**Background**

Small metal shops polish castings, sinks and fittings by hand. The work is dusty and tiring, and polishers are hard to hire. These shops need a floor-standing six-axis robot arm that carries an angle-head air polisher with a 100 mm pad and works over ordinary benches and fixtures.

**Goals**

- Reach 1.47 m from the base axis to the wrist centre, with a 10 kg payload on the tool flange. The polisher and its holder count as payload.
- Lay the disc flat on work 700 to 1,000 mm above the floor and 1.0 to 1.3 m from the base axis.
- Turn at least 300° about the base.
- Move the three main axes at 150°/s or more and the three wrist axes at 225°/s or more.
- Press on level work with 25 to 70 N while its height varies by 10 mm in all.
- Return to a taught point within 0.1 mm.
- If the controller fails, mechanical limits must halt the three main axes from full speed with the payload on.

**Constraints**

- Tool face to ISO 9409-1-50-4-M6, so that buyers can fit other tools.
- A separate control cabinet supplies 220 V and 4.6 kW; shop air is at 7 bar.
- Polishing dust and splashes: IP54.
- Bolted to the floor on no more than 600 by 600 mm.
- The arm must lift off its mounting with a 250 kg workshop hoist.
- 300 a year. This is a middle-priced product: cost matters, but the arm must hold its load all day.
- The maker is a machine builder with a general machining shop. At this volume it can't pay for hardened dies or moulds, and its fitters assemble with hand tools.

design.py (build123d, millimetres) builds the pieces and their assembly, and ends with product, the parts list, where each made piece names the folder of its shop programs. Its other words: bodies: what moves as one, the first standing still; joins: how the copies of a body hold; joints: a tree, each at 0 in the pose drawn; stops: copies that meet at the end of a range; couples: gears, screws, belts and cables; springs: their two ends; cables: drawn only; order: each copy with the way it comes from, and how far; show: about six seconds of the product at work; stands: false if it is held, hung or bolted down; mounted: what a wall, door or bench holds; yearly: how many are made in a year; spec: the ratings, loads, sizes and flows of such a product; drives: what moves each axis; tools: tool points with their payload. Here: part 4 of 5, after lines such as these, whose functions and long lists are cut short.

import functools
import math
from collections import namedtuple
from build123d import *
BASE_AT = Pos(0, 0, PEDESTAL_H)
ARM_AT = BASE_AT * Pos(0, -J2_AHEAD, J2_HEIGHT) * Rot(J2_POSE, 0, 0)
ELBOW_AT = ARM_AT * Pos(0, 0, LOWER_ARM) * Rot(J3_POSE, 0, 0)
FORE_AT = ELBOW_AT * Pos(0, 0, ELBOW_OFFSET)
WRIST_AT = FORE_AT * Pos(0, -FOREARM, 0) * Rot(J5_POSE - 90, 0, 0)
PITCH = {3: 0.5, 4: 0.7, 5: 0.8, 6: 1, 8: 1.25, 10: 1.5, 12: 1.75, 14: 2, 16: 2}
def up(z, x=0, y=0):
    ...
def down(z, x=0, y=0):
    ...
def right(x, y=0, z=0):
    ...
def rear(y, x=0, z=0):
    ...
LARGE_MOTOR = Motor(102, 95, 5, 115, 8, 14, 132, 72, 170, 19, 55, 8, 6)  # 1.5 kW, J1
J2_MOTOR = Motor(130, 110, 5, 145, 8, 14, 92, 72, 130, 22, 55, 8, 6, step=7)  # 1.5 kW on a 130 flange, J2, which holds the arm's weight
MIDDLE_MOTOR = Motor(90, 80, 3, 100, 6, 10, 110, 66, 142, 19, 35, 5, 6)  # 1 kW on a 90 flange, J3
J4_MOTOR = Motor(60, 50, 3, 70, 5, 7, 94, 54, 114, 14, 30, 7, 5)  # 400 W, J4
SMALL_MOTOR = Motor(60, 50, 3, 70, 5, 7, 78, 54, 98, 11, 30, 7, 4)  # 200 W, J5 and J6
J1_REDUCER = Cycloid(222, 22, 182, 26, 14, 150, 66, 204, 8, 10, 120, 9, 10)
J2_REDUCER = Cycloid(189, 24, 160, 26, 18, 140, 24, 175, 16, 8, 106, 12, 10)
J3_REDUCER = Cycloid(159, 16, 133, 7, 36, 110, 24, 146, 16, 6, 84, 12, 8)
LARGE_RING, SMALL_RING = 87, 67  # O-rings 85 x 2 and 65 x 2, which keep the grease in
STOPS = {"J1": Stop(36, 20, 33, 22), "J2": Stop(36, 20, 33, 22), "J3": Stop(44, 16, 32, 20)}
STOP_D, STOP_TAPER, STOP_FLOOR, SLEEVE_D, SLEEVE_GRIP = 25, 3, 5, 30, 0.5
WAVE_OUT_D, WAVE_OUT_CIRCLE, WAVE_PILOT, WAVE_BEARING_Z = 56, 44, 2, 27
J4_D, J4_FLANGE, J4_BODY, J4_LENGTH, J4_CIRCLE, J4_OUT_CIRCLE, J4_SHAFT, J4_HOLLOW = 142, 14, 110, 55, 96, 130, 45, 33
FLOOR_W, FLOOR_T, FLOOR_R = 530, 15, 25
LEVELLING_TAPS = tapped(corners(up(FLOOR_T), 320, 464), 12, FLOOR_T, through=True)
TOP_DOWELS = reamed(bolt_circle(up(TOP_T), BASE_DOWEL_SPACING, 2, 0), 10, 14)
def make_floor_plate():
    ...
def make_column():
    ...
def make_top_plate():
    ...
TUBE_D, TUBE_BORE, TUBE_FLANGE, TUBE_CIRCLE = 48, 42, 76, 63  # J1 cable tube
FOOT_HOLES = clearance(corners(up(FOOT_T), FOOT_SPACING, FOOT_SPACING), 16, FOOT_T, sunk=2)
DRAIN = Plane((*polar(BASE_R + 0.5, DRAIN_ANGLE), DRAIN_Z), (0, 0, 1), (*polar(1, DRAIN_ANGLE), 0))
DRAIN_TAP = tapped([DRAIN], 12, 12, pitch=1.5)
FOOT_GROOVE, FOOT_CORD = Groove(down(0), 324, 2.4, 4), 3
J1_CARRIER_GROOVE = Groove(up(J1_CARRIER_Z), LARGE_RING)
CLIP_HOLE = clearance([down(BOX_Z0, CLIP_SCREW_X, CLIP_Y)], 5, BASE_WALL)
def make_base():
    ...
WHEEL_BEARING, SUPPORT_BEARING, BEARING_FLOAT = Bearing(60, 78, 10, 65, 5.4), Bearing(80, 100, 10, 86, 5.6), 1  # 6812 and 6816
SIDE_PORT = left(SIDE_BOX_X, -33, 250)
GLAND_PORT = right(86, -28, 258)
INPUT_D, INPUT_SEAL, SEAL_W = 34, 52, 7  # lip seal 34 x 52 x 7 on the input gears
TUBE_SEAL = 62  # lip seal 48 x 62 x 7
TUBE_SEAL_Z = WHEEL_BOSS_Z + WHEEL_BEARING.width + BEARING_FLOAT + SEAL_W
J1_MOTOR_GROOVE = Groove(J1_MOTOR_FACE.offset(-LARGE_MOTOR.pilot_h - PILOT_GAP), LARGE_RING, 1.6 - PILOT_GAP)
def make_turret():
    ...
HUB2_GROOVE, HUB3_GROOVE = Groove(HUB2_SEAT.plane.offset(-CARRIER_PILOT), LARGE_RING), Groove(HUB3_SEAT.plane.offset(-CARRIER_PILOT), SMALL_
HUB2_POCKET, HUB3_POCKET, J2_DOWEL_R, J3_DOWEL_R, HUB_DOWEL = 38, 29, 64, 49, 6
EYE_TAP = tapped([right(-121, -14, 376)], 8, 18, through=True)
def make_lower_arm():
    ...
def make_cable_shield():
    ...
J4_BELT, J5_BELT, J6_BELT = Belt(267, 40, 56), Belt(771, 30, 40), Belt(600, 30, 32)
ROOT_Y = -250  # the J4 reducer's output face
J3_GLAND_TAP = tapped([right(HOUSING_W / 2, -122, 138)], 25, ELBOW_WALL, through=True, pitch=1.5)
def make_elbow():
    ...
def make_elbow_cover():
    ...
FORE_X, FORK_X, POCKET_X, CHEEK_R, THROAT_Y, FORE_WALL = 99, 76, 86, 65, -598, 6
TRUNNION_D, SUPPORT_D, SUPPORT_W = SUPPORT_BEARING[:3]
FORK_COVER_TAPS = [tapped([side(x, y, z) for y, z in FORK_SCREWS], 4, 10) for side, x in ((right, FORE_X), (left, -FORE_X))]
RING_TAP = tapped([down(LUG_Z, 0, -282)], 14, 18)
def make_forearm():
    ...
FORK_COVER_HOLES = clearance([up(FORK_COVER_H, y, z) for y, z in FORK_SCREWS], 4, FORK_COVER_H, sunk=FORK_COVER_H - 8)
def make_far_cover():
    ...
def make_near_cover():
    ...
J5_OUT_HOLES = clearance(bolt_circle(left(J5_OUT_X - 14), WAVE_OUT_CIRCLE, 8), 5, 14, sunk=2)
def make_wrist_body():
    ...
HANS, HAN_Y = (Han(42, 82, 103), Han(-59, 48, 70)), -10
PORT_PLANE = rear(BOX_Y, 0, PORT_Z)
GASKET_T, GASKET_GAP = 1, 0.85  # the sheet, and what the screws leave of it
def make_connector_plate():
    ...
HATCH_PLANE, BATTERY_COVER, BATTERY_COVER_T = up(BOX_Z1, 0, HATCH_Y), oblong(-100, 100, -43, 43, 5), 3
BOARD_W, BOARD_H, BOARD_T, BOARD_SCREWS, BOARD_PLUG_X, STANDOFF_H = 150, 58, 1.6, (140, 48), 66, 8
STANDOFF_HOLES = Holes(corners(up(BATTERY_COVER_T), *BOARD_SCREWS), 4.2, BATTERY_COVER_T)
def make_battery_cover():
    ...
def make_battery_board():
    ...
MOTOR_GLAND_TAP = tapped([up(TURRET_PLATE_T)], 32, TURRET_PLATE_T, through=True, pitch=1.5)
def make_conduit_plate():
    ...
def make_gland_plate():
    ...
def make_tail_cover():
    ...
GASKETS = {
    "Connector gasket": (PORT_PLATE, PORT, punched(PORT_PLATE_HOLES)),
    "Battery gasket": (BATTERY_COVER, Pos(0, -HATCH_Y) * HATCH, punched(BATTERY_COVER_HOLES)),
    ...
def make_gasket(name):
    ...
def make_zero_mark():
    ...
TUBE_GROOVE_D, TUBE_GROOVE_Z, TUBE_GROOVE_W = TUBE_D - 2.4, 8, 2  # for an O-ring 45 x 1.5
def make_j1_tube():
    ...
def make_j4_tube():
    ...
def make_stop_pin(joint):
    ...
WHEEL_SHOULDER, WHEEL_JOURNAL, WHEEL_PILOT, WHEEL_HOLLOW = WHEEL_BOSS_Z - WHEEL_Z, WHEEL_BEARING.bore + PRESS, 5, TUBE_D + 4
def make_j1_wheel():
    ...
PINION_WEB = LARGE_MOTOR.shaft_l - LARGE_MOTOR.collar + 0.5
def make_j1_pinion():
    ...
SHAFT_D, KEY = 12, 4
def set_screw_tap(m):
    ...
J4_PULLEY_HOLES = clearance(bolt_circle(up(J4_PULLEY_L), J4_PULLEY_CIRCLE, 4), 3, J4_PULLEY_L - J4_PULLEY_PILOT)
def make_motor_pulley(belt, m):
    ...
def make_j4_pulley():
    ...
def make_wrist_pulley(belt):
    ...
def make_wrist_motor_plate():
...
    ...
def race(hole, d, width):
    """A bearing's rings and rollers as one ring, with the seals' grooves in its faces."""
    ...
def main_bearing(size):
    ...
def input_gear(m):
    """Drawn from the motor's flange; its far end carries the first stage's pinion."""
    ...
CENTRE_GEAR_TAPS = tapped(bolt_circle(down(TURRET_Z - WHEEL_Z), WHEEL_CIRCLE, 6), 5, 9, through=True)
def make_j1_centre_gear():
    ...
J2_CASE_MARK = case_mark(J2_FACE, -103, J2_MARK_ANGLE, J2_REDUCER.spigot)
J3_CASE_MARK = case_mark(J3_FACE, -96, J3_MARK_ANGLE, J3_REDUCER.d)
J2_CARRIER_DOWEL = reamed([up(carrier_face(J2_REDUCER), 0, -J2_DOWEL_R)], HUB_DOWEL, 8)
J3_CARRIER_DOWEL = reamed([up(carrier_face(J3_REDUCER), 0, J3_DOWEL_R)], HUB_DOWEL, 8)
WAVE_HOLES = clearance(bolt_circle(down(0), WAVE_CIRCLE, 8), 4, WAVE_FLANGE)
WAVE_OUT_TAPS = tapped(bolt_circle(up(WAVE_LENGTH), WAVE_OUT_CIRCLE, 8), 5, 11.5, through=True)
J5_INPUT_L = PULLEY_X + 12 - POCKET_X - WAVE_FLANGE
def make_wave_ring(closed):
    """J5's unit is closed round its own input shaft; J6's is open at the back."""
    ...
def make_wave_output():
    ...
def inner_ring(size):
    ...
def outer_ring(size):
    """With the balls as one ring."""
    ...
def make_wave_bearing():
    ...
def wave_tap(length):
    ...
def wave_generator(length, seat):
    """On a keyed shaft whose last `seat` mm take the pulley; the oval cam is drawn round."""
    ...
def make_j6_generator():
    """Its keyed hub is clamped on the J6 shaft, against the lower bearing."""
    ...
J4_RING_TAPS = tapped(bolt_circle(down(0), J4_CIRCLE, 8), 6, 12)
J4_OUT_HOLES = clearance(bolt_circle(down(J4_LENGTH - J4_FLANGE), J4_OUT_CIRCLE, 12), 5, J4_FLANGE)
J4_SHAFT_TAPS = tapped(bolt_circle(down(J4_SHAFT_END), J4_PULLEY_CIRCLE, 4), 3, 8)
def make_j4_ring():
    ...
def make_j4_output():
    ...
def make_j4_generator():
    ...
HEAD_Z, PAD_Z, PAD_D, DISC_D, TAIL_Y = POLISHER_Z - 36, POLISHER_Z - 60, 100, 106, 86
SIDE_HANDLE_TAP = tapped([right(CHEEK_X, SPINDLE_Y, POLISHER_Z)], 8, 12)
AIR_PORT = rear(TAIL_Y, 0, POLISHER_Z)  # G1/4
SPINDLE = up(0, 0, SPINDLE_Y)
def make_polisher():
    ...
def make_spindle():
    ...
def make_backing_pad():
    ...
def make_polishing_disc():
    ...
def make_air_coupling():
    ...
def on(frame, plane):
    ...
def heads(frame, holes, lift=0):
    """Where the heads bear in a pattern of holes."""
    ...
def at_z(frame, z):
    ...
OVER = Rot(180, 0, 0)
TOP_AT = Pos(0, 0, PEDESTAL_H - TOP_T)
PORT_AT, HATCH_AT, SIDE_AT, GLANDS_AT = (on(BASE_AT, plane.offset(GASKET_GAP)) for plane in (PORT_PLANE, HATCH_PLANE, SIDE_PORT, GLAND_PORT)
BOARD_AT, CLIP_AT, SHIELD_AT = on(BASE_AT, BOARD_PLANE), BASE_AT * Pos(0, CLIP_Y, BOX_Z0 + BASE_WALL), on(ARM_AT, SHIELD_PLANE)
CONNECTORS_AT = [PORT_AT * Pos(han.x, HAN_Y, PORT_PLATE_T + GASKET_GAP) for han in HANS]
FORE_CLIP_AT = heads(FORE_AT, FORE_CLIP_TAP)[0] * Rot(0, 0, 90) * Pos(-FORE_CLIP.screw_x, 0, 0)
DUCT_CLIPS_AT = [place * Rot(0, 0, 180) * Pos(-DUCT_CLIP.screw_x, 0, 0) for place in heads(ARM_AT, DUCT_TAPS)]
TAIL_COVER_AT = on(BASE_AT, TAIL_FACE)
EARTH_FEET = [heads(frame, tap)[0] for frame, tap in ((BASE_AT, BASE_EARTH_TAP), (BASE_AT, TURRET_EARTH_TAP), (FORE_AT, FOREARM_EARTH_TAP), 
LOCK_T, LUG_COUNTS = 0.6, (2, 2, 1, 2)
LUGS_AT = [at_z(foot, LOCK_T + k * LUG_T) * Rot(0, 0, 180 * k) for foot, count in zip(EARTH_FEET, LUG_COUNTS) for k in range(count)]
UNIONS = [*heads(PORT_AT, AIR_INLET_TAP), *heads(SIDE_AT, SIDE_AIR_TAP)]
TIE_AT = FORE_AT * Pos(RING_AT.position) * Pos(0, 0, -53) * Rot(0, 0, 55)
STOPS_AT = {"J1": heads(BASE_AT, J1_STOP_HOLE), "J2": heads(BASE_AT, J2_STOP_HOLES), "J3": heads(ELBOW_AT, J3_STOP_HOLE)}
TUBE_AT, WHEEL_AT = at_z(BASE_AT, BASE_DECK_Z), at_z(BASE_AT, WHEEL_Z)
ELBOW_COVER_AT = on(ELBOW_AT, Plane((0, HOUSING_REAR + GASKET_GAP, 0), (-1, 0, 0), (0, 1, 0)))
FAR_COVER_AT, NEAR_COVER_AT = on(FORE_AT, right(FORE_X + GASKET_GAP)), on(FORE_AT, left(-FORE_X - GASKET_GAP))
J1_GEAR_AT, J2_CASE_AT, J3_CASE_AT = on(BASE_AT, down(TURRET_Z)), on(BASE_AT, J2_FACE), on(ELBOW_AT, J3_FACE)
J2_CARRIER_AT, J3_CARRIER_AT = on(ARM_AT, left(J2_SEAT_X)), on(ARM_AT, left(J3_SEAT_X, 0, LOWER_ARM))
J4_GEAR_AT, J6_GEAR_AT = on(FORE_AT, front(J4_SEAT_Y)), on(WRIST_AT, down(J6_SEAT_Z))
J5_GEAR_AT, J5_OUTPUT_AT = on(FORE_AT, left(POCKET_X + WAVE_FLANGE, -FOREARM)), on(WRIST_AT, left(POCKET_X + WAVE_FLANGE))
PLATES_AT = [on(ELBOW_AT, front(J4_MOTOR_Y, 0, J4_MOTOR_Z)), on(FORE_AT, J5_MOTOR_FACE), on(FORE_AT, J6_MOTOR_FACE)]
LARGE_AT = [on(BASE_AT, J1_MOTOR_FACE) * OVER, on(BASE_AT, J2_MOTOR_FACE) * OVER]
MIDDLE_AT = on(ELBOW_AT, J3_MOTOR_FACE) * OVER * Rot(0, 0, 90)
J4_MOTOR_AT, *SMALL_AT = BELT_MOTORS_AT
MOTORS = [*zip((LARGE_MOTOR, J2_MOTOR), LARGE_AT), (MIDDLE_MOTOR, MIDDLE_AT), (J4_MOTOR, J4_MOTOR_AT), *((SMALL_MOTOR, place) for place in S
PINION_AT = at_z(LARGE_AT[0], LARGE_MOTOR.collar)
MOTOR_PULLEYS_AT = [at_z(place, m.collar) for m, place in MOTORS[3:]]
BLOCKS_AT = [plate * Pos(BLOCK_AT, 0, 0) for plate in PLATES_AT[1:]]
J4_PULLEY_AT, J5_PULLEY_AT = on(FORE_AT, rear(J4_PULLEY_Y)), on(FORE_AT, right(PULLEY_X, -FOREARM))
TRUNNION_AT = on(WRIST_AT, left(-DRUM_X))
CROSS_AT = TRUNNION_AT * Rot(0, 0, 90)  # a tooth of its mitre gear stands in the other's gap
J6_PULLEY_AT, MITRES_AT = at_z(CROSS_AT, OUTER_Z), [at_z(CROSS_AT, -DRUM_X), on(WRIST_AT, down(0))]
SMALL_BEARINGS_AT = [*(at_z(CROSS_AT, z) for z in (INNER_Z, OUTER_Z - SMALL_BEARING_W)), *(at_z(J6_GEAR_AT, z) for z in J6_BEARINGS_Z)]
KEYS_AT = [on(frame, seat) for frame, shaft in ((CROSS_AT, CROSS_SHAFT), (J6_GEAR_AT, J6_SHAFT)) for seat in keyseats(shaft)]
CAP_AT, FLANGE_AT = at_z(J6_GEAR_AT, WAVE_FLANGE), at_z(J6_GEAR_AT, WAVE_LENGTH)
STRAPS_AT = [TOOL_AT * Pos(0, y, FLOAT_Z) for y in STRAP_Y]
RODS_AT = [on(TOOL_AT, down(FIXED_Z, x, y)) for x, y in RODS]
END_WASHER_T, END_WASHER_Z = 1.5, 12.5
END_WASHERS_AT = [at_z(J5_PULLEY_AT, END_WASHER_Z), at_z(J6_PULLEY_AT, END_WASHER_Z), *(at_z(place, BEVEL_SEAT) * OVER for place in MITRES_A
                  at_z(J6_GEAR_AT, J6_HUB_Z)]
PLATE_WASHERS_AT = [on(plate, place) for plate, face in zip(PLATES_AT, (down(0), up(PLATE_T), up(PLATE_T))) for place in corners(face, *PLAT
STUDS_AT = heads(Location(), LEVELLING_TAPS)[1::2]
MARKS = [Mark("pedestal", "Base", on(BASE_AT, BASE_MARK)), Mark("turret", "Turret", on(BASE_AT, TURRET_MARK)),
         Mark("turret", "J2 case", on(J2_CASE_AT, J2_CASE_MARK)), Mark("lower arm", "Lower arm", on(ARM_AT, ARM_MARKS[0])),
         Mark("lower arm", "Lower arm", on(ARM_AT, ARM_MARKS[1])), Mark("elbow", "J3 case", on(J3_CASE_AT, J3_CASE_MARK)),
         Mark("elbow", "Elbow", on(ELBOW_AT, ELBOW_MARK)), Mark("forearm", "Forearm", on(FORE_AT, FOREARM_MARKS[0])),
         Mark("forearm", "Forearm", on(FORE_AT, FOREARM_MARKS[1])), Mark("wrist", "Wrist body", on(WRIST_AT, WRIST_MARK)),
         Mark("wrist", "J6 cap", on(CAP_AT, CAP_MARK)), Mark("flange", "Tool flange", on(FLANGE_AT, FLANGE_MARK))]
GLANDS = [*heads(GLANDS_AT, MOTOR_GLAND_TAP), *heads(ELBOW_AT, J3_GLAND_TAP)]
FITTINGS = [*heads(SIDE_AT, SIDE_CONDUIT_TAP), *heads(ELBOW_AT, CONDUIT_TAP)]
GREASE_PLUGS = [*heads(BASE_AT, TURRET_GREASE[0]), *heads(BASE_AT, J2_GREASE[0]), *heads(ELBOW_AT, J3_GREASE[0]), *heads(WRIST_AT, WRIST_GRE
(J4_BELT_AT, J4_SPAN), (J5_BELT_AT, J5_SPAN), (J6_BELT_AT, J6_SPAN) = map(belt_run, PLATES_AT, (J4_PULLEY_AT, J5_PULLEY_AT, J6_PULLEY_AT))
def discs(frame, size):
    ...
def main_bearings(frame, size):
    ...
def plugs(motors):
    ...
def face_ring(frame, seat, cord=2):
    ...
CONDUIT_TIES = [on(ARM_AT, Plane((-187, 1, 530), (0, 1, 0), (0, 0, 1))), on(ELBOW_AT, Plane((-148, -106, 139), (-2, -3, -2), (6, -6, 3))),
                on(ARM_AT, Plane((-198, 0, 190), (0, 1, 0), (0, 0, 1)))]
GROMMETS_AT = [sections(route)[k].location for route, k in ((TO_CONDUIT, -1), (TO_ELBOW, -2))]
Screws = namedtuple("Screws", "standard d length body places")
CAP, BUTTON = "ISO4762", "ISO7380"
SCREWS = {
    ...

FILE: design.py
    "J4 pulley screw": Screws(CAP, 3, 16, "J4 input", heads(J4_PULLEY_AT, J4_PULLEY_HOLES)),
    "J4 output screw": Screws(CAP, 5, 25, "forearm", heads(J4_GEAR_AT, J4_OUT_HOLES)),
    "J5 ring screw": Screws(CAP, 4, 20, "forearm", heads(J5_GEAR_AT, WAVE_HOLES)),
    "J5 motor screw": Screws(CAP, 5, 12, "forearm", heads(SMALL_AT[0], motor_holes(SMALL_MOTOR))),
    "J6 motor screw": Screws(CAP, 5, 12, "forearm", heads(SMALL_AT[1], motor_holes(SMALL_MOTOR))),
    "J5 plate screw": Screws(CAP, 5, 14, "forearm", [at_z(place, 1) for place in PLATE_WASHERS_AT[4:8]]),
    "J6 plate screw": Screws(CAP, 5, 14, "forearm", [at_z(place, 1) for place in PLATE_WASHERS_AT[8:]]),
    "Block screw": Screws(CAP, 4, 16, "forearm", [place for block in BLOCKS_AT for place in heads(block, BLOCK_HOLES)]),
    "Jack screw": Screws(CAP, 4, 25, "forearm", [place for block in BLOCKS_AT for place in heads(block, JACK_TAP, 8)]),
    "Far cover screw": Screws(CAP, 4, 16, "forearm", heads(FAR_COVER_AT, FORK_COVER_HOLES)),
    "Near cover screw": Screws(CAP, 4, 16, "forearm", heads(FORE_AT, FORK_COVER_TAPS[1], 8 + GASKET_GAP)),
    "J5 rotor set screw": Screws("ISO4026", 4, 6, "J5 rotor", heads(MOTOR_PULLEYS_AT[1], set_screw_tap(SMALL_MOTOR))),
    "J6 rotor set screw": Screws("ISO4026", 4, 6, "J6 rotor", heads(MOTOR_PULLEYS_AT[2], set_screw_tap(SMALL_MOTOR))),
    "J5 pulley screw": Screws(CAP, 4, 10, "J5 input", [at_z(END_WASHERS_AT[0], END_WASHER_T)]),
    "J6 pulley screw": Screws(CAP, 4, 10, "cross shaft", [at_z(END_WASHERS_AT[1], END_WASHER_T)]),
    "Cross mitre screw": Screws(CAP, 4, 10, "cross shaft", [at_z(END_WASHERS_AT[2], END_WASHER_T)]),
    "J6 mitre screw": Screws(CAP, 4, 10, "J6 input", [at_z(END_WASHERS_AT[3], END_WASHER_T)]),
    "J6 generator screw": Screws(CAP, 4, 10, "J6 input", [at_z(END_WASHERS_AT[4], END_WASHER_T)]),
    "J5 output screw": Screws(CAP, 5, 20, "wrist", heads(WRIST_AT, J5_OUT_HOLES)),
    "Trunnion screw": Screws(CAP, 4, 25, "wrist", heads(TRUNNION_AT, TRUNNION_HOLES)),
    "J6 cap screw": Screws(CAP, 4, 40, "wrist", heads(CAP_AT, CAP_HOLES)),
    "Flange screw": Screws(CAP, 5, 20, "flange", heads(FLANGE_AT, FLANGE_HOLES)),
    "Adapter screw": Screws(CAP, 6, 12, "flange", heads(TOOL_AT, ADAPTER_HOLES)),
    "Gusset top screw": Screws(CAP, 5, 16, "flange", heads(TOOL_AT, ADAPTER_GUSSET_HOLE)),
    "Upright screw": Screws(CAP, 5, 16, "flange", heads(TOOL_AT, UPRIGHT_HOLES)[:3]),
    "Gusset screw": Screws(CAP, 5, 16, "flange", heads(TOOL_AT, UPRIGHT_HOLES)[3:]),
    "Fixed plate screw": Screws(CAP, 5, 16, "flange", heads(TOOL_AT, FIXED_HOLES)),
    "Cheek screw": Screws(CAP, 5, 16, "float", heads(TOOL_AT, FLOATING_HOLES)),
    "Strap screw": Screws(CAP, 5, 12, "float", [place for strap in STRAPS_AT for place in heads(strap, STRAP_HOLES)]),
    "Polisher screw": Screws(CAP, 8, 20, "float", heads(TOOL_AT, CHEEK_HOLE)),
}


def screws(name):
    standard, d, length, _, places = SCREWS[name]
    return [place * make_screw(standard, d, length) for place in places]


if __name__ == "__main__":
    assembly = Compound(children=[
        Location() * make_floor_plate(),  # Floor plate-1
        Pos(0, 0, FLOOR_T) * make_column(),  # Column-1
        TOP_AT * make_top_plate(),  # Top plate-1
        *[place * make_nut(12, 18, 10.8) for place in STUDS_AT],  # Levelling nut
        *[place * make_dowel(10, 24) for place in heads(TOP_AT, TOP_DOWELS, -TOP_DOWELS.depth)],  # Base dowel
        BASE_AT * make_base(),  # Base-1
        *[place * make_washer(17, 30, 3) for place in heads(BASE_AT, FOOT_HOLES)],  # Base washer
        STOPS_AT["J1"][0] * make_stop_pin("J1"),  # J1 stop pin-1
        STOPS_AT["J1"][0] * make_buffer("J1"),  # J1 buffer-1
        PORT_AT * make_connector_plate(),  # Connector plate-1
        at_z(CONNECTORS_AT[0], -GASKET_GAP) * make_connector_seal(HANS[0]),  # Connector seal-1
        CONNECTORS_AT[0] * make_connector(HANS[0]),  # Connector-1
        CONNECTORS_AT[0] * make_connector_hood(HANS[0]),  # Connector hood-1
        at_z(CONNECTORS_AT[1], -GASKET_GAP) * make_connector_seal(HANS[1]),  # Encoder connector seal-1
        CONNECTORS_AT[1] * make_connector(HANS[1]),  # Encoder connector-1
        CONNECTORS_AT[1] * make_connector_hood(HANS[1]),  # Encoder connector hood-1
        *[place * make_air_union() for place in UNIONS],  # Air union
        *[place * make_washer(5.3, 10, LOCK_T) for place in EARTH_FEET],  # Earth lock washer
        *[place * make_earth_lug() for place in LUGS_AT],  # Earth lug
        on(BASE_AT, DRAIN) * make_grease_plug(DRAIN_TAP.d),  # Drain plug-1
        CLIP_AT * make_clip(BASE_CLIP, nut=True),  # Cable clip-1
        CLIP_AT * make_clip_lining(BASE_CLIP),  # Cable clip lining-1
        heads(BASE_AT, CLIP_HOLE)[0] * make_washer(5.2, 9.5, GASKET_T),  # Clip seal-1
        face_ring(BASE_AT, FOOT_GROOVE, FOOT_CORD),  # Foot O-ring-1
        *[face_ring(*seat) for seat in ((BASE_AT, J1_CARRIER_GROOVE), (BASE_AT, J1_MOTOR_GROOVE), (ARM_AT, HUB2_GROOVE))],  # Large O-ring
        face_ring(ARM_AT, HUB3_GROOVE),  # Small O-ring-1
        at_z(TUBE_AT, TUBE_GROOVE_Z + TUBE_GROOVE_W / 2) * make_o_ring(TUBE_GROOVE_D - 0.3, 1.5),  # Tube O-ring-1
        on(BASE_AT, PORT_PLANE) * make_gasket("Connector gasket"),  # Connector gasket-1
        on(BASE_AT, HATCH_PLANE) * make_gasket("Battery gasket"),  # Battery gasket-1
        on(BASE_AT, SIDE_PORT) * make_gasket("Conduit gasket"),  # Conduit gasket-1
        on(BASE_AT, GLAND_PORT) * make_gasket("Gland gasket"),  # Gland gasket-1
        at_z(ELBOW_COVER_AT, -GASKET_GAP) * make_gasket("Elbow gasket"),  # Elbow gasket-1
        *[on(FORE_AT, right(x)) * make_gasket("Fork gasket") for x in (FORE_X, -FORE_X - GASKET_T)],  # Fork gasket
        HATCH_AT * make_battery_cover(),  # Battery cover-1
        *[place * OVER * make_standoff() for place in heads(HATCH_AT, STANDOFF_HOLES)],  # Standoff
        BOARD_AT * make_battery_board(),  # Battery board-1
        TUBE_AT * make_j1_tube(),  # J1 cable tube-1
        J1_GEAR_AT * cycloid_case(J1_REDUCER),  # J1 case-1
        J1_GEAR_AT * cycloid_carrier(J1_REDUCER),  # J1 carrier-1
        *[place * cycloid_disc(J1_REDUCER) for place in discs(J1_GEAR_AT, J1_REDUCER)],  # J1 cycloid disc
        *[place * main_bearing(J1_REDUCER) for place in main_bearings(J1_GEAR_AT, J1_REDUCER)],  # J1 main bearing
        J1_GEAR_AT * make_j1_centre_gear(),  # J1 centre gear-1
        at_z(J1_GEAR_AT, o_ring_z(J1_REDUCER)) * make_o_ring(J1_REDUCER.spigot - 3, 2),  # J1 O-ring-1
        WHEEL_AT * make_j1_wheel(),  # J1 wheel-1

        at_z(WHEEL_AT, WHEEL_SHOULDER) * inner_ring(WHEEL_BEARING),  # Wheel bearing inner-1
        at_z(WHEEL_AT, WHEEL_SHOULDER) * outer_ring(WHEEL_BEARING),  # Wheel bearing outer-1
        PINION_AT * make_j1_pinion(),  # J1 pinion-1
        at_z(PINION_AT, PINION_WEB) * make_washer(6.6, 24, 2),  # Pinion washer-1
        BASE_AT * make_turret(),  # Turret-1
        TAIL_COVER_AT * make_tail_cover(),  # Tail cover-1
        on(BASE_AT, down(TUBE_SEAL_Z)) * make_lip_seal(TUBE_D, TUBE_SEAL),  # Tube seal-1
        LARGE_AT[0] * motor_case(LARGE_MOTOR),  # Large motor case-1
        LARGE_AT[0] * motor_stator(LARGE_MOTOR),  # Large motor stator-1
        LARGE_AT[0] * motor_rotor(LARGE_MOTOR),  # Large motor rotor-1
        LARGE_AT[0] * motor_brake(LARGE_MOTOR),  # Large motor brake-1
        LARGE_AT[0] * motor_encoder(LARGE_MOTOR),  # Large motor encoder-1
        *[place * motor_plug(WIDE_PLUG) for place in plugs(MOTORS[:1])],  # Large motor plug
        LARGE_AT[1] * motor_case(J2_MOTOR),  # J2 motor case-1
        LARGE_AT[1] * motor_stator(J2_MOTOR),  # J2 motor stator-1
        LARGE_AT[1] * motor_rotor(J2_MOTOR),  # J2 motor rotor-1
        LARGE_AT[1] * motor_brake(J2_MOTOR),  # J2 motor brake-1
        LARGE_AT[1] * motor_encoder(J2_MOTOR),  # J2 motor encoder-1
        *[place * motor_plug(WIDE_PLUG) for place in plugs(MOTORS[1:2])],  # J2 motor plug
        *[at_z(place, m.collar) * make_lip_seal(INPUT_D, INPUT_SEAL) for m, place in MOTORS[1:3]],  # Input seal
        SIDE_AT * make_conduit_plate(),  # Conduit plate-1
        GLANDS_AT * make_gland_plate(),  # Gland plate-1
        GLANDS[0] * make_gland(MOTOR_GLAND_TAP.d, GLAND_HOLES[0]),  # Gland-1
        GLANDS[1] * make_gland(J3_GLAND_TAP.d, GLAND_HOLES[1]),  # Elbow gland-1
        *[place * make_conduit_fitting() for place in FITTINGS],  # Conduit fitting
        *[place * make_grease_plug() for place in GREASE_PLUGS],  # Grease plug
        *[place * make_grommet() for place in GROMMETS_AT],  # Conduit grommet
        FORE_CLIP_AT * make_clip(FORE_CLIP),  # Forearm clip-1
        FORE_CLIP_AT * make_clip_lining(FORE_CLIP),  # Forearm clip lining-1
        *[place * make_clip(DUCT_CLIP) for place in DUCT_CLIPS_AT],  # Conduit clip
        *[place * make_clip_lining(DUCT_CLIP) for place in DUCT_CLIPS_AT],  # Conduit clip lining
        *[place * make_stop_pin("J2") for place in STOPS_AT["J2"]],  # J2 stop pin
        *[place * make_buffer("J2") for place in STOPS_AT["J2"]],  # J2 buffer
        J2_CASE_AT * cycloid_case(J2_REDUCER, J2_CASE_MARK),  # J2 case-1
        J2_CARRIER_AT * cycloid_carrier(J2_REDUCER, J2_CARRIER_DOWEL),  # J2 carrier-1
        *[place * cycloid_disc(J2_REDUCER) for place in discs(J2_CARRIER_AT, J2_REDUCER)],  # J2 cycloid disc
        *[place * main_bearing(J2_REDUCER) for place in main_bearings(J2_CARRIER_AT, J2_REDUCER)],  # J2 main bearing
        LARGE_AT[1] * input_gear(J2_MOTOR),  # J2 input gear-1
        at_z(J2_CASE_AT, o_ring_z(J2_REDUCER)) * make_o_ring(J2_REDUCER.spigot - 3, 2),  # J2 O-ring-1
        heads(J2_CARRIER_AT, J2_CARRIER_DOWEL, -J2_CARRIER_DOWEL.depth)[0] * make_dowel(HUB_DOWEL, 16),  # Hub dowel-1
        ARM_AT * make_lower_arm(),  # Lower arm-1
        SHIELD_AT * make_cable_shield(),  # Cable shield-1
        heads(ARM_AT, EYE_TAP)[0] * make_eye_bolt(),  # Eye bolt-1
        *[mark.place * make_zero_mark() for mark in MARKS],  # Zero mark
        J3_CASE_AT * cycloid_case(J3_REDUCER, J3_CASE_MARK),  # J3 case-1
        J3_CARRIER_AT * cycloid_carrier(J3_REDUCER, J3_CARRIER_DOWEL),  # J3 carrier-1
        *[place * cycloid_disc(J3_REDUCER) for place in discs(J3_CARRIER_AT, J3_REDUCER)],  # J3 cycloid disc
        *[place * main_bearing(J3_REDUCER) for place in main_bearings(J3_CARRIER_AT, J3_REDUCER)],  # J3 main bearing
        MIDDLE_AT * input_gear(MIDDLE_MOTOR),  # J3 input gear-1
        at_z(J3_CASE_AT, o_ring_z(J3_REDUCER)) * make_o_ring(J3_REDUCER.spigot - 3, 2),  # J3 O-ring-1
        heads(J3_CARRIER_AT, J3_CARRIER_DOWEL, -J3_CARRIER_DOWEL.depth)[0] * make_dowel(HUB_DOWEL, 16),  # Hub dowel-2
        ELBOW_AT * make_elbow(),  # Elbow-1
        STOPS_AT["J3"][0] * make_stop_pin("J3"),  # J3 stop pin-1
        STOPS_AT["J3"][0] * make_buffer("J3"),  # J3 buffer-1
        MIDDLE_AT * motor_case(MIDDLE_MOTOR),  # J3 motor case-1
        MIDDLE_AT * motor_stator(MIDDLE_MOTOR),  # J3 motor stator-1
        MIDDLE_AT * motor_rotor(MIDDLE_MOTOR),  # J3 motor rotor-1
        MIDDLE_AT * motor_brake(MIDDLE_MOTOR),  # J3 motor brake-1
        MIDDLE_AT * motor_encoder(MIDDLE_MOTOR),  # J3 motor encoder-1
        *[place * motor_plug(WIDE_PLUG) for place in plugs(MOTORS[2:3])],  # J3 motor plug
        ELBOW_COVER_AT * make_elbow_cover(),  # Elbow cover-1
        J4_MOTOR_AT * motor_case(J4_MOTOR),  # J4 motor case-1
        J4_MOTOR_AT * motor_stator(J4_MOTOR),  # J4 motor stator-1
        J4_MOTOR_AT * motor_rotor(J4_MOTOR),  # J4 motor rotor-1
        J4_MOTOR_AT * motor_brake(J4_MOTOR),  # J4 motor brake-1
        J4_MOTOR_AT * motor_encoder(J4_MOTOR),  # J4 motor encoder-1
        *[place * motor_plug() for place in plugs(MOTORS[3:4])],  # J4 motor plug
        MOTOR_PULLEYS_AT[0] * make_motor_pulley(J4_BELT, J4_MOTOR),  # J4 motor pulley-1
        *[place * motor_case(SMALL_MOTOR) for place in SMALL_AT],  # Small motor case
        *[place * motor_stator(SMALL_MOTOR) for place in SMALL_AT],  # Small motor stator
        *[place * motor_rotor(SMALL_MOTOR) for place in SMALL_AT],  # Small motor rotor
        *[place * motor_brake(SMALL_MOTOR) for place in SMALL_AT],  # Small motor brake
        *[place * motor_encoder(SMALL_MOTOR) for place in SMALL_AT],  # Small motor encoder
        *[place * motor_plug() for place in plugs(MOTORS[4:])],  # Small motor plug
        *[place * make_motor_pulley(J5_BELT, SMALL_MOTOR) for place in MOTOR_PULLEYS_AT[1:]],  # Motor pulley
        PLATES_AT[0] * make_j4_motor_plate(),  # J4 motor plate-1
        *[place * make_wrist_motor_plate() for place in PLATES_AT[1:]],  # Wrist motor plate
        *[place * make_washer(5.3, 10, 1) for place in PLATE_WASHERS_AT],  # Plate washer
        *[place * make_tension_block() for place in BLOCKS_AT],  # Tension block
        *[heads(block, JACK_TAP)[0] * make_nut(4, 7, 3.2) for block in BLOCKS_AT],  # Jack nut
        J4_BELT_AT * make_belt(J4_BELT, J4_SPAN),  # J4 belt-1
        J5_BELT_AT * make_belt(J5_BELT, J5_SPAN),  # J5 belt-1
        J6_BELT_AT * make_belt(J6_BELT, J6_SPAN),  # J6 belt-1
        J4_PULLEY_AT * make_j4_pulley(),  # J4 pulley-1
        J5_PULLEY_AT * make_wrist_pulley(J5_BELT),  # J5 pulley-1
        J6_PULLEY_AT * make_wrist_pulley(J6_BELT),  # J6 pulley-1
        *[place * make_washer(4.3, 16, END_WASHER_T) for place in END_WASHERS_AT],  # End washer
        J4_GEAR_AT * make_j4_ring(),  # J4 circular spline-1
        J4_GEAR_AT * make_j4_output(),  # J4 flexspline-1
        J4_GEAR_AT * make_j4_generator(),  # J4 wave generator-1
        at_z(J4_GEAR_AT, 29) * race(86, 101.9, 10),  # J4 cross roller bearing-1
        on(FORE_AT, rear(ROOT_Y)) * make_j4_tube(),  # J4 cable tube-1
        FORE_AT * make_forearm(),  # Forearm-1
        FAR_COVER_AT * make_far_cover(),  # Far cover-1
        NEAR_COVER_AT * make_near_cover(),  # Near cover-1
        FORE_AT * RING_AT * make_hose_ring(),  # Hose ring-1
        heads(FORE_AT, RING_TAP)[0] * make_nut(14, 21, 7),  # Ring nut-1
        TIE_AT * make_hose_tie(),  # Hose tie-1
        *[place * make_conduit_tie() for place in CONDUIT_TIES],  # Conduit tie
        on(TIE_AT, TIED) * make_hose_reducer(),  # Hose reducer-1
        J5_GEAR_AT * make_wave_ring(closed=True),  # Circular spline-1
        J5_OUTPUT_AT * make_wave_output(),  # Flexspline-1
        at_z(J5_OUTPUT_AT, WAVE_BEARING_Z) * make_wave_bearing(),  # Cross roller bearing-1
        J5_GEAR_AT * wave_generator(J5_INPUT_L, 12),  # J5 wave generator-1
        J6_GEAR_AT * make_wave_ring(closed=False),  # J6 circular spline-1
        J6_GEAR_AT * make_wave_output(),  # J6 flexspline-1
        at_z(J6_GEAR_AT, WAVE_BEARING_Z) * make_wave_bearing(),  # J6 cross roller bearing-1
        J6_GEAR_AT * make_j6_generator(),  # J6 wave generator-1
        J6_GEAR_AT * make_j6_bearing_housing(),  # J6 bearing housing-1
        J6_GEAR_AT * make_j6_shaft(),  # J6 shaft-1
        WRIST_AT * make_wrist_body(),  # Wrist body-1
        TRUNNION_AT * make_trunnion(),  # Trunnion-1
        at_z(TRUNNION_AT, SHAFT_SEAL_Z) * OVER * make_lip_seal(COLLAR_D, SHAFT_SEAL),  # Shaft seal-1
        at_z(TRUNNION_AT, JOURNAL_Z - SUPPORT_W) * inner_ring(SUPPORT_BEARING),  # Support bearing inner-1
        at_z(TRUNNION_AT, JOURNAL_Z - SUPPORT_W) * outer_ring(SUPPORT_BEARING),  # Support bearing outer-1
        *[place * make_washer(SHAFT_D, 17.1, SMALL_BEARING_W) for place in SMALL_BEARINGS_AT],  # Shaft bearing inner
        *[place * make_washer(17.2, SMALL_BEARING, SMALL_BEARING_W) for place in SMALL_BEARINGS_AT],  # Shaft bearing outer
        CROSS_AT * make_cross_shaft(),  # Cross shaft-1
        *[place * make_key() for place in KEYS_AT],  # Key
        *[place * make_mitre_gear() for place in MITRES_AT],  # Mitre gear
        CAP_AT * make_j6_cap(),  # J6 cap-1
        FLANGE_AT * make_tool_flange(),  # Tool flange-1
        heads(FLANGE_AT, FLANGE_DOWEL, -FLANGE_DOWEL.depth)[0] * make_dowel(6, 12),  # Tool dowel-1
        TOOL_AT * make_adapter_plate(),  # Adapter plate-1
        TOOL_AT * make_upright_plate(),  # Upright plate-1
        TOOL_AT * make_gusset(),  # Gusset-1
        TOOL_AT * make_fixed_plate(),  # Fixed plate-1
        *[place * make_guide_rod() for place in RODS_AT],  # Guide rod
        *[place * make_spring() for place in RODS_AT[:2]],  # Spring
        *[place * make_rear_spring() for place in RODS_AT[2:]],  # Rear spring
        *[at_z(place, ROD_SHOULDER) * make_washer(4.3, 9, ROD_WASHER_T) for place in RODS_AT],  # Rod washer
        *[at_z(place, ROD_SHOULDER + ROD_WASHER_T) * make_lock_nut() for place in RODS_AT],  # Rod nut
        TOOL_AT * make_floating_plate(),  # Floating plate-1
        *[on(TOOL_AT, up(FLOAT_Z, x, y)) * make_guide_bush() for x, y in RODS[:2]],  # Guide bush
        *[on(TOOL_AT, up(FLOAT_Z, x, y)) * make_rear_bush() for x, y in RODS[2:]],  # Rear bush
        TOOL_AT * make_cheek_plate(),  # Cheek plate-1
        at_z(TOOL_AT, FLOAT_Z - CUSHION_T) * make_cushion(),  # Cushion-1
        *[place * make_strap() for place in STRAPS_AT],  # Strap
        TOOL_AT * make_polisher(),  # Polisher-1
        on(TOOL_AT, SPINDLE) * make_spindle(),  # Polisher spindle-1
        on(TOOL_AT, SPINDLE) * make_backing_pad(),  # Backing pad-1
        on(TOOL_AT, SPINDLE) * make_polishing_disc(),  # Polishing disc-1
        on(TOOL_AT, AIR_PORT) * make_air_coupling(),  # Air coupling-1
        *screws("Levelling stud"),  # Levelling stud
        *screws("Base bolt"),  # Base bolt
        *screws("Connector plate screw"),  # Connector plate screw
        *screws("Connector screw"),  # Connector screw
        *screws("Earth screw"),  # Earth screw
        *screws("Bond screw"),  # Bond screw
        *screws("Elbow earth screw"),  # Elbow earth screw
        *screws("Forearm earth screw"),  # Forearm earth screw
        *screws("Clip screw"),  # Clip screw
        *screws("Forearm clip screw"),  # Forearm clip screw
        *screws("Conduit clip screw"),  # Conduit clip screw
        *screws("Tail cover screw"),  # Tail cover screw
        *screws("Battery cover screw"),  # Battery cover screw
        *screws("Board screw"),  # Board screw
        *screws("J1 carrier screw"),  # J1 carrier screw
        *screws("J1 tube screw"),  # J1 tube screw
        *screws("J1 wheel screw"),  # J1 wheel screw
        *screws("J1 pinion screw"),  # J1 pinion screw
        *screws("J1 case screw"),  # J1 case screw
        *screws("J1 motor screw"),  # J1 motor screw
        *screws("J2 motor screw"),  # J2 motor screw
        *screws("J2 case screw"),  # J2 case screw
        *screws("Conduit plate screw"),  # Conduit plate screw
        *screws("Gland plate screw"),  # Gland plate screw
        *screws("J2 draw screw"),  # J2 draw screw
        *screws("J2 hub screw"),  # J2 hub screw
        *screws("J3 hub screw"),  # J3 hub screw
        *screws("Shield screw"),  # Shield screw
        *screws("J3 case screw"),  # J3 case screw
        *screws("J3 motor screw"),  # J3 motor screw
        *screws("J3 draw screw"),  # J3 draw screw
        *screws("J4 ring screw"),  # J4 ring screw
        *screws("J4 motor screw"),  # J4 motor screw
        *screws("J4 plate screw"),  # J4 plate screw
        *screws("Elbow cover screw"),  # Elbow cover screw
        *screws("J4 rotor set screw"),  # J4 rotor set screw
        *screws("J4 pulley screw"),  # J4 pulley screw
        *screws("J4 output screw"),  # J4 output screw
        *screws("J5 ring screw"),  # J5 ring screw
        *screws("J5 motor screw"),  # J5 motor screw
        *screws("J6 motor screw"),  # J6 motor screw
        *screws("J5 plate screw"),  # J5 plate screw
        *screws("J6 plate screw"),  # J6 plate screw
        *screws("Block screw"),  # Block screw
        *screws("Jack screw"),  # Jack screw
        *screws("Far cover screw"),  # Far cover screw
        *screws("Near cover screw"),  # Near cover screw
        *screws("J5 rotor set screw"),  # J5 rotor set screw
        *screws("J6 rotor set screw"),  # J6 rotor set screw
        *screws("J5 pulley screw"),  # J5 pulley screw
        *screws("J6 pulley screw"),  # J6 pulley screw
        *screws("Cross mitre screw"),  # Cross mitre screw
        *screws("J6 mitre screw"),  # J6 mitre screw
        *screws("J6 generator screw"),  # J6 generator screw
        *screws("J5 output screw"),  # J5 output screw
        *screws("Trunnion screw"),  # Trunnion screw
        *screws("J6 cap screw"),  # J6 cap screw
        *screws("Flange screw"),  # Flange screw
        *screws("Adapter screw"),  # Adapter screw
        *screws("Gusset top screw"),  # Gusset top screw
        *screws("Upright screw"),  # Upright screw
        *screws("Gusset screw"),  # Gusset screw
        *screws("Fixed plate screw"),  # Fixed plate screw
        *screws("Cheek screw"),  # Cheek screw
        *screws("Strap screw"),  # Strap screw
        *screws("Polisher screw"),  # Polisher screw
    ])


# ---------------------------------------------------------------- the product
def xyz(vector):
    return [round(c, 3) for c in vector]


def point(frame, *local):
    return xyz((frame * Pos(*local)).position)


def way(frame, *local):
    """A direction in a frame; its z, if none is given."""
    return [round(c, 6) for c in ((frame * Pos(*(local or (0, 0, 1)))).position - frame.position).normalized()]


def copies(name, *numbers):
    return [f"{name}-{k}" for k in numbers]


def one(*names):
    return [f"{name}-1" for name in names]


def each(name):
    return copies(name, *range(1, len(SCREWS[name].places) + 1))


def threads(*patterns):
    return [{"male": False, "d": h.d, "pitch": h.pitch, "from": xyz(p.origin), "to": xyz(p.origin - p.z_dir * h.depth)} for h in patterns for p in h.places]


def thread(d, pitch, z0, z1, male=True, plane=Plane.XY):
    return [{"male": male, "d": d, "pitch": pitch, "from": xyz(plane.offset(z0).origin), "to": xyz(plane.offset(z1).origin)}]


def made(name, material, finish, **more):
    return {name: {"folder": name.lower().replace(" ", "_"), "material": material, "finish": finish, **more}}


def bought(name, material, finish, grams, **more):
    return {"bought": name, "material": material, "finish": finish, "grams": grams, **more}


ORANGE, BLACK, RUBBER = "#f4502a paint", "black paint", "black rubber"
S235, IRON, A356, ALLOY, C45, GEAR_STEEL = "mild steel S235", "ductile iron", "aluminium A356", "aluminium 6061-T6", "steel C45", "alloy steel 42CrMo4"
STOP_STEEL = "structural steel S355"
MOTOR_PARTS = ("case", "stator", "rotor", "brake", "encoder")


def motor_pieces(prefix, name, m, grams):
    looks = (("aluminium", BLACK), ("steel", "copper"), ("steel", "steel"), ("steel", "blackened steel"), ("PBT-GF30", "green plastic"))
    parts = {f"{prefix} motor {part}": bought(name, *look, g) for part, look, g in zip(MOTOR_PARTS, looks, grams)}
    parts[f"{prefix} motor rotor"]["threads"] = threads(shaft_tap(m))
    return {**parts, f"{prefix} motor plug": bought(name, "PA6-GF30", "black plastic", 12)}


def motor(prefix, k, rotor=True):
    return [f"{prefix} motor {part}-{k}" for part in MOTOR_PARTS if rotor or part != "rotor"] + copies(f"{prefix} motor plug", 2 * k - 1, 2 * k)


def cycloid_pieces(joint, name, size, finish, grams):
    case, carrier, lobes, bearing = grams
    return {f"{joint} case": bought(name, "steel", finish, case), f"{joint} carrier": bought(name, "steel", "steel", carrier, threads=threads(carrier_taps(size))),
            f"{joint} cycloid disc": bought(name, "steel", "steel", lobes), f"{joint} main bearing": bought(name, "steel", "steel", bearing),
            f"{joint} O-ring": {"bought": f"ORING {size.spigot - 3}x2"}}


def bought_pulley(teeth, bore, grams, **more):
    return bought(f"timing pulley HTD {teeth}-3M-09, finished bore {bore}", "aluminium", "aluminium", grams, **more)


def clip_pieces(name, clip, grams, kind="", **more):
    unit = f"rubber-lined cable clip DIN 3016, {clip.bore} x {BAND_W}{kind}"
    return {name: bought(unit, "steel", "zinc steel", grams[0], **more), f"{name} lining": bought(unit, "rubber EPDM", RUBBER, grams[1])}


def carrier(joint):
    return [f"{joint} carrier-1", *copies(f"{joint} cycloid disc", 1, 2), *copies(f"{joint} main bearing", 1, 2)]


J1_UNIT, J2_UNIT, J3_UNIT = "hollow cycloidal reducer 50C, 32.54:1", "cycloidal reducer 80N, 171:1", "cycloidal reducer 42N, 126:1"
J4_UNIT, J5_UNIT = "hollow strain wave reducer size 32, 50:1", "strain wave reducer size 20, 50:1, sealed, with input shaft and its bearings"
J6_UNIT = "strain wave reducer size 20, 50:1, open, wave generator with keyed bore 12"
POLISHER_UNIT, PAD_UNIT = "angle air polisher 6 bar 400 W, vane motor", "hook-and-loop pad 100 M10 with polishing disc"
CONNECTOR_UNIT, ENCODER_CONNECTOR_UNIT = "Han 16 B connector set, 40 poles of 16 A, 500 V", "Han 6 B connector set, 24 poles of 10 A"

PIECES = {
    **made("Floor plate", S235, BLACK, threads=threads(LEVELLING_TAPS)), **made("Column", S235, BLACK), **made("Top plate", S235, BLACK),
    **made("Base", IRON, BLACK), **made("Connector plate", S235, BLACK), **made("Battery cover", "steel DC01", BLACK), **made("Battery board", "FR4", "green plastic"),
    **made("J1 cable tube", C45, "steel"), **made("J1 wheel", GEAR_STEEL, "steel"), **made("J1 pinion", GEAR_STEEL, "steel"),
    **made("Turret", IRON, ORANGE), **made("Conduit plate", S235, ORANGE), **made("Gland plate", S235, ORANGE),
    **made("Lower arm", IRON, ORANGE), **made("Cable shield", "steel DC01", ORANGE), **made("Zero mark", "aluminium 5052-H32", "#1c1c1e anodised"),
    **made("Elbow", A356, ORANGE), **made("Elbow cover", A356, ORANGE), **made("J4 cable tube", "acetal (POM)", "white plastic"),
    **made("J4 motor plate", S235, "blackened steel"), **made("Wrist motor plate", S235, "blackened steel"), **made("Tension block", ALLOY, "aluminium"),
    **made("Forearm", A356, ORANGE, threads=threads(RING_TAP)), **made("Far cover", A356, ORANGE), **made("Near cover", A356, ORANGE),
    **made("Hose ring", S235, BLACK, threads=thread(RING_ROD, PITCH[RING_ROD], 0, -RING_THREAD)),
    **made("Wrist body", A356, ORANGE), **made("Trunnion", "aluminium 7075-T6", "aluminium"), **made("Cross shaft", C45, "steel"),
    **made("J6 bearing housing", "aluminium 7075-T6", "aluminium"), **made("J6 shaft", C45, "steel"), **made("J6 cap", ALLOY, ORANGE), **made("Tool flange", C45, "blackened steel"),
    **made("Adapter plate", ALLOY, "aluminium"), **made("Upright plate", ALLOY, "aluminium"), **made("Gusset", ALLOY, "aluminium"),
    **made("Fixed plate", ALLOY, "aluminium"), **made("Floating plate", ALLOY, "aluminium"), **made("Cheek plate", ALLOY, "aluminium"),
    **made("Guide rod", "alloy steel 42CrMo4", "blackened steel"), **made("Guide bush", "phosphor bronze", "bronze"), **made("Rear bush", "phosphor bronze", "bronze"),
    **made("Spring", "stainless steel 304", "stainless steel"), **made("Rear spring", "stainless steel 304", "stainless steel"),
    **made("Strap", "stainless steel 304", "stainless steel"), **made("Cushion", "rubber NBR", RUBBER),
    **{name: entry for gasket in GASKETS for name, entry in made(gasket, "rubber NBR", RUBBER).items()},
    **made("Tail cover", "steel DC01", ORANGE),
    **made("J1 stop pin", STOP_STEEL, "zinc steel"), **made("J2 stop pin", STOP_STEEL, ORANGE), **made("J3 stop pin", STOP_STEEL, ORANGE),
    **motor_pieces("Large", "AC servo motor 220 V 1.5 kW 3000 rpm, 24 V brake, 17-bit absolute encoder", LARGE_MOTOR, (1590, 2220, 1490, 1390, 110)),
    **motor_pieces("J2", "AC servo motor 220 V 1.5 kW 3000 rpm, 130 flange, 24 V brake, 17-bit absolute encoder", J2_MOTOR, (1620, 2250, 1540, 1480, 110)),
    **motor_pieces("J3", "AC servo motor 220 V 1 kW 3000 rpm, 24 V brake, 17-bit absolute encoder", MIDDLE_MOTOR, (1000, 1460, 1000, 840, 70)),
    **motor_pieces("J4", "AC servo motor 220 V 400 W 3000 rpm, 24 V brake, 17-bit absolute encoder", J4_MOTOR, (380, 620, 410, 260, 30)),
    **motor_pieces("Small", "AC servo motor 220 V 200 W 3000 rpm, 24 V brake, 17-bit absolute encoder", SMALL_MOTOR, (330, 450, 300, 240, 30)),
    **cycloid_pieces("J1", J1_UNIT, J1_REDUCER, "steel", (5300, 3600, 1360, 300)),
    **cycloid_pieces("J2", J2_UNIT, J2_REDUCER, ORANGE, (2800, 3400, 1000, 300)),
    **cycloid_pieces("J3", J3_UNIT, J3_REDUCER, ORANGE, (2000, 2200, 750, 200)),
    "J1 centre gear": bought(J1_UNIT, "steel", "steel", 520, threads=threads(CENTRE_GEAR_TAPS)),
    "J2 input gear": bought(J2_UNIT, "steel", "steel", 445),
    "J3 input gear": bought(J3_UNIT, "steel", "steel", 400),
    "J4 circular spline": bought(J4_UNIT, "steel", "steel", 1200, threads=threads(J4_RING_TAPS)),
    "J4 flexspline": bought(J4_UNIT, "steel", "blackened steel", 1400),

    "J4 wave generator": bought(J4_UNIT, "steel", "steel", 650, threads=threads(J4_SHAFT_TAPS)),
    "J4 cross roller bearing": bought(J4_UNIT, "steel", "steel", 170),
    "Circular spline": bought(J5_UNIT, "steel", "blackened steel", 560),
    "Flexspline": bought(J5_UNIT, "steel", "steel", 290, threads=threads(WAVE_OUT_TAPS)),
    "Cross roller bearing": bought(J5_UNIT, "steel", "steel", 60),
    "J5 wave generator": bought(J5_UNIT, "steel", "steel", 140, threads=threads(wave_tap(J5_INPUT_L))),
    "J6 circular spline": bought(J6_UNIT, "steel", "blackened steel", 510),
    "J6 flexspline": bought(J6_UNIT, "steel", "steel", 290, threads=threads(WAVE_OUT_TAPS)),
    "J6 cross roller bearing": bought(J6_UNIT, "steel", "steel", 60),
    "J6 wave generator": bought(J6_UNIT, "steel", "steel", 120),
    "Mitre gear": bought("mitre gear module 2, 25 teeth, hardened, bore 12", "steel", "steel", 150),
    "J4 belt": bought(f"timing belt HTD {J4_BELT.length}-3M-9", "rubber CR", RUBBER, 7),
    "J5 belt": bought(f"timing belt HTD {J5_BELT.length}-3M-9", "rubber CR", RUBBER, 19),
    "J6 belt": bought(f"timing belt HTD {J6_BELT.length}-3M-9", "rubber CR", RUBBER, 15),
    "J4 motor pulley": bought_pulley(J4_BELT.motor_teeth, J4_MOTOR.shaft, 43, threads=threads(set_screw_tap(J4_MOTOR))),
    "Motor pulley": bought_pulley(J5_BELT.motor_teeth, SMALL_MOTOR.shaft, 26, threads=threads(set_screw_tap(SMALL_MOTOR))),
    "J4 pulley": bought_pulley(J4_BELT.teeth, J4_HOLLOW, 40),
    "J5 pulley": bought_pulley(J5_BELT.teeth, SHAFT_D, 35),
    "J6 pulley": bought_pulley(J6_BELT.teeth, SHAFT_D, 20),
    "Support bearing inner": bought("sealed ball bearing 6816-2RS", "steel", "steel", 55),
    "Support bearing outer": bought("sealed ball bearing 6816-2RS", "steel", "steel", 95),
    "Wheel bearing inner": bought("ball bearing 6812", "steel", "steel", 35),
    "Wheel bearing outer": bought("ball bearing 6812", "steel", "steel", 70),
    "Shaft bearing inner": bought("sealed ball bearing 6001-2RS", "steel", "steel", 7),
    "Shaft bearing outer": bought("sealed ball bearing 6001-2RS", "steel", "steel", 15),
    "Shaft seal": bought(f"radial lip seal {COLLAR_D} x {SHAFT_SEAL} x {SEAL_W}", "rubber NBR", RUBBER, 3),
    "Tube seal": bought("radial lip seal 48 x 62 x 7", "rubber NBR", RUBBER, 14),
    "Input seal": bought("radial lip seal 34 x 52 x 7", "rubber NBR", RUBBER, 12),
    "Key": bought("parallel key DIN 6885 A 4 x 4 x 10", "steel", "steel", 1),
    "Base dowel": {"bought": "ISO2338 10x24"},
    "Hub dowel": {"bought": f"ISO2338 {HUB_DOWEL}x16"},
    "Tool dowel": {"bought": "ISO2338 6x12"},
    "Levelling nut": {"bought": "ISO4032 M12"},
    "Ring nut": {"bought": "ISO4035 M14"},
    "Rod nut": {"bought": "ISO10511 M4"},
    "Rod washer": {"bought": "ISO7089 M4"},
    "Jack nut": {"bought": "ISO4032 M4"},
    "Foot O-ring": {"bought": f"ORING {FOOT_GROOVE.d - FOOT_CORD}x{FOOT_CORD}"},
    "Large O-ring": {"bought": f"ORING {LARGE_RING - 2}x2"},
    "Small O-ring": {"bought": f"ORING {SMALL_RING - 2}x2"},
    "Tube O-ring": {"bought": "ORING 45x1.5"},
    "Conduit grommet": bought(f"slit strain-relief grommet {FITTING_BORE} for 9 leads", "rubber NBR", RUBBER, 8),
    **clip_pieces("Forearm clip", FORE_CLIP, (7, 1)), **clip_pieces("Conduit clip", DUCT_CLIP, (14, 3)),
    **clip_pieces("Cable clip", BASE_CLIP, (15, 2.5), ", with captive nut M5", threads=threads(CLIP_NUT)),
    "Earth lock washer": bought("serrated lock washer DIN 6798 A 5.3", "steel", "zinc steel", 0.3),
    "Earth lug": bought("angled ring terminal M5 for 2.5 mm2", "copper", "tin", 1),
    "Base washer": {"bought": "ISO7089 M16"},
    "Plate washer": {"bought": "ISO7089 M5"},
    "Pinion washer": bought("shaft end washer 6.6 x 24 x 2", "steel", "blackened steel", 7),
    "End washer": bought("shaft end washer 4.3 x 16 x 1.5", "steel", "blackened steel", 2),
    "Standoff": bought(f"blind self-clinching standoff M3 x {STANDOFF_H}", "steel", "zinc steel", 0.6, threads=thread(3, PITCH[3], STANDOFF_H, 2, False)),
    "Gland": bought("split cable gland M32x1.5 with insert for 4 leads", "PA6", "black plastic", 30, threads=thread(MOTOR_GLAND_TAP.d, 1.5, 0, -8)),
    "Elbow gland": bought("split cable gland M25x1.5 with insert for 2 leads", "PA6", "black plastic", 20, threads=thread(J3_GLAND_TAP.d, 1.5, 0, -8)),
    "Conduit fitting": bought("corrugated conduit fitting M36x1.5", "PA6", "black plastic", 35, threads=thread(36, 1.5, 0, -10)),
    "Grease plug": bought("socket plug DIN 906 M10x1", "steel", ORANGE, 4, threads=thread(10, 1, 0, -8)),
    "Clip seal": bought("bonded sealing washer M5", "rubber NBR", RUBBER, 0.4),
    "Drain plug": bought("socket plug DIN 906 M12x1.5", "steel", "blackened steel", 7, threads=thread(12, 1.5, 0, -10)),
    "Eye bolt": bought("eye bolt M8", "steel", ORANGE, 30, threads=thread(8, PITCH[8], 0, -13)),
    **{f"{joint} buffer": bought(f"polyurethane sleeve {neck - SLEEVE_GRIP} x {SLEEVE_D} x {out}", "TPU", "black plastic", 18) for joint, (_, neck, out, _) in STOPS.items()},
    "Connector seal": bought("flange gasket for Han 16 B", "rubber NBR", RUBBER, 2),
    "Connector": bought(CONNECTOR_UNIT, "aluminium", "grey paint", 240),
    "Connector hood": bought(CONNECTOR_UNIT, "aluminium", "grey paint", 270),
    "Encoder connector seal": bought("flange gasket for Han 6 B", "rubber NBR", RUBBER, 2),
    "Encoder connector": bought(ENCODER_CONNECTOR_UNIT, "aluminium", "grey paint", 150),
    "Encoder connector hood": bought(ENCODER_CONNECTOR_UNIT, "aluminium", "grey paint", 160),
    "Air union": bought(f"bulkhead union M14x1 for {HOSE_D} mm hose", "brass", "nickel", 35, threads=thread(14, 1, 0, -UNION_L)),
    "Hose reducer": bought(f"push-in reducing union {HOSE_D} to {TOOL_HOSE_D}", "PBT-GF30", "grey plastic", 12),
    "Hose tie": bought("pair of crossed cable ties 4.8", "PA6", "white plastic", 1),
    "Conduit tie": bought("double-loop cable tie 3.6", "PA6", "white plastic", 1),
    "Air coupling": bought("swivelling quick coupling G1/4 with hose tail", "steel", "blackened steel", 70, threads=thread(13.2, 1.337, 0, -10)),
    "Polisher": bought(POLISHER_UNIT, "aluminium", BLACK, 1050, threads=threads(SIDE_HANDLE_TAP) + thread(13.2, 1.337, 0, -12, False, AIR_PORT)),
    "Polisher spindle": bought(POLISHER_UNIT, "steel", "steel", 70, threads=thread(10, 1.5, HEAD_Z - 8, HEAD_Z - 19)),
    "Backing pad": bought(PAD_UNIT, "PA6-GF30", "black plastic", 85, threads=thread(10, 1.5, HEAD_Z - 8, HEAD_Z - 20, False)),
    "Polishing disc": bought(PAD_UNIT, "felt", "#2a2f45 plastic", 15),
    **{name: {"bought": f"{s.standard} M{s.d}x{s.length}"} for name, s in SCREWS.items()},
}
for name in ("J2 case screw", "J3 case screw", "J2 hub screw", "J3 hub screw", "J2 buffer", "J3 buffer"):  # painted with the arm
    PIECES[name]["finish"] = ORANGE

FOUR = (1, 2, 3, 4)
SPRINGS, BUSHES = copies("Spring", 1, 2) + copies("Rear spring", 1, 2), copies("Guide bush", 1, 2) + copies("Rear bush", 1, 2)
BODIES = {
    "pedestal": one("Floor plate", "Column", "Top plate", "Base") + carrier("J1"),
    "turret": [*one("Turret", "J1 case", "J1 O-ring", "Tube seal", "Input seal", "Conduit plate", "Gland plate", "Conduit fitting", "J2 case", "J2 O-ring", "Gland"),
               *one("Conduit gasket", "Gland gasket", "Conduit grommet", "Tail cover", "Wheel bearing outer"),
               "Earth lock washer-2", *copies("Earth lug", 3, 4), "Air union-2", "Large O-ring-2",
               *motor("Large", 1, False), *motor("J2", 1, False), *copies("Grease plug", *FOUR), *copies("J2 stop pin", 1, 2), *copies("J2 buffer", 1, 2)],
    "J1 wheel": one("J1 wheel", "J1 centre gear", "Wheel bearing inner"),
    "J1 rotor": one("Large motor rotor", "J1 pinion", "Pinion washer"),
    "J2 rotor": one("J2 motor rotor", "J2 input gear"),
    "lower arm": [*one("Lower arm", "Cable shield", "Eye bolt", "Small O-ring", "Conduit tie"), "Large O-ring-3", *copies("Hub dowel", 1, 2), *carrier("J2"), *carrier("J3"),
                  *copies("Grease plug", 9, 10), "Conduit tie-3", *copies("Conduit clip", 1, 2), *copies("Conduit clip lining", 1, 2)],
    "elbow": [*one("Elbow", "Elbow cover", "Elbow gasket", "Elbow gland", "J3 case", "J3 O-ring", "J3 stop pin", "J3 buffer", "J4 motor plate", "J4 belt", "J4 circular spline"),
              *motor("J3", 1, False), *motor("J4", 1, False), "Conduit grommet-2", "Earth lock washer-4", *copies("Earth lug", 6, 7),
              "Input seal-2", "Conduit fitting-2", "Conduit tie-2", *copies("Grease plug", 5, 6), *copies("Plate washer", *FOUR)],
    "J3 rotor": one("J3 motor rotor", "J3 input gear"),
    "J4 rotor": one("J4 motor rotor", "J4 motor pulley"),
    "J4 input": one("J4 wave generator", "J4 pulley"),
    "forearm": [*one("Forearm", "Far cover", "Near cover", "J4 flexspline", "J4 cross roller bearing", "J4 cable tube",
                     "Hose ring", "Ring nut", "Hose tie", "Hose reducer", "Forearm clip", "Forearm clip lining", "J5 belt", "J6 belt", "Circular spline", "Support bearing outer"),
                *motor("Small", 1, False), *motor("Small", 2, False), *copies("Wrist motor plate", 1, 2), *copies("Tension block", 1, 2), *copies("Plate washer", *range(5, 13)),
                *copies("Fork gasket", 1, 2), *copies("Jack nut", 1, 2), "Earth lock washer-3", "Earth lug-5"],
    "J5 rotor": one("Small motor rotor", "Motor pulley"),
    "J6 rotor": ["Small motor rotor-2", "Motor pulley-2"],
    "J5 input": one("J5 wave generator", "J5 pulley", "End washer"),
    "wrist": [*one("Wrist body", "Flexspline", "Cross roller bearing", "Trunnion", "Shaft seal", "Support bearing inner", "J6 bearing housing", "J6 circular spline", "J6 cap"),
              *copies("Shaft bearing outer", *FOUR), *copies("Grease plug", 7, 8)],
    "cross shaft": [*one("Cross shaft", "J6 pulley", "Mitre gear"), *copies("Shaft bearing inner", 1, 2), *copies("Key", 1, 2), *copies("End washer", 2, 3)],
    "J6 input": [*one("J6 shaft", "J6 wave generator"), "Mitre gear-2", *copies("Shaft bearing inner", 3, 4), *copies("Key", 3, 4), *copies("End washer", 4, 5)],
    "flange": [*one("Tool flange", "Adapter plate", "Upright plate", "Gusset", "Fixed plate", "J6 flexspline", "J6 cross roller bearing", "Tool dowel"),
               *copies("Guide rod", *FOUR), *copies("Rod washer", *FOUR), *copies("Rod nut", *FOUR), *SPRINGS],
    "float": [*one("Floating plate", "Cheek plate", "Cushion", "Polisher", "Air coupling"), *BUSHES, *copies("Strap", 1, 2)],
    "spindle": one("Polisher spindle", "Backing pad", "Polishing disc"),
}
for screw, row in SCREWS.items():
    BODIES[row.body] += each(screw)
for number, mark in enumerate(MARKS, 1):
    BODIES[mark.body] += copies("Zero mark", number)


def hinge(name, fixed, moves, frame, axis=(0, 0, 1), **more):
    return {"name": name, "type": "hinge", "on": fixed, "moves": moves, "at": point(frame, 0, 0, 0), "axis": way(frame, *axis), **more}


def from_pose(low, high, pose):
    return [low - pose, high - pose]


# The ranges are the arm's. The holder would meet the forearm at J5 = -108, so while it is fitted the controller's tool limits end J5 at -104, and keep the disc
# off the pedestal. While the polisher's hoses are coupled, they hold J4 to -60 .. 40, J5 to 30 .. 85 and J6 to 45 each way, where no hose pulls or touches the work.
ACROSS, FORWARD, DOWNWARD = (1, 0, 0), (0, -1, 0), (0, 0, -1)
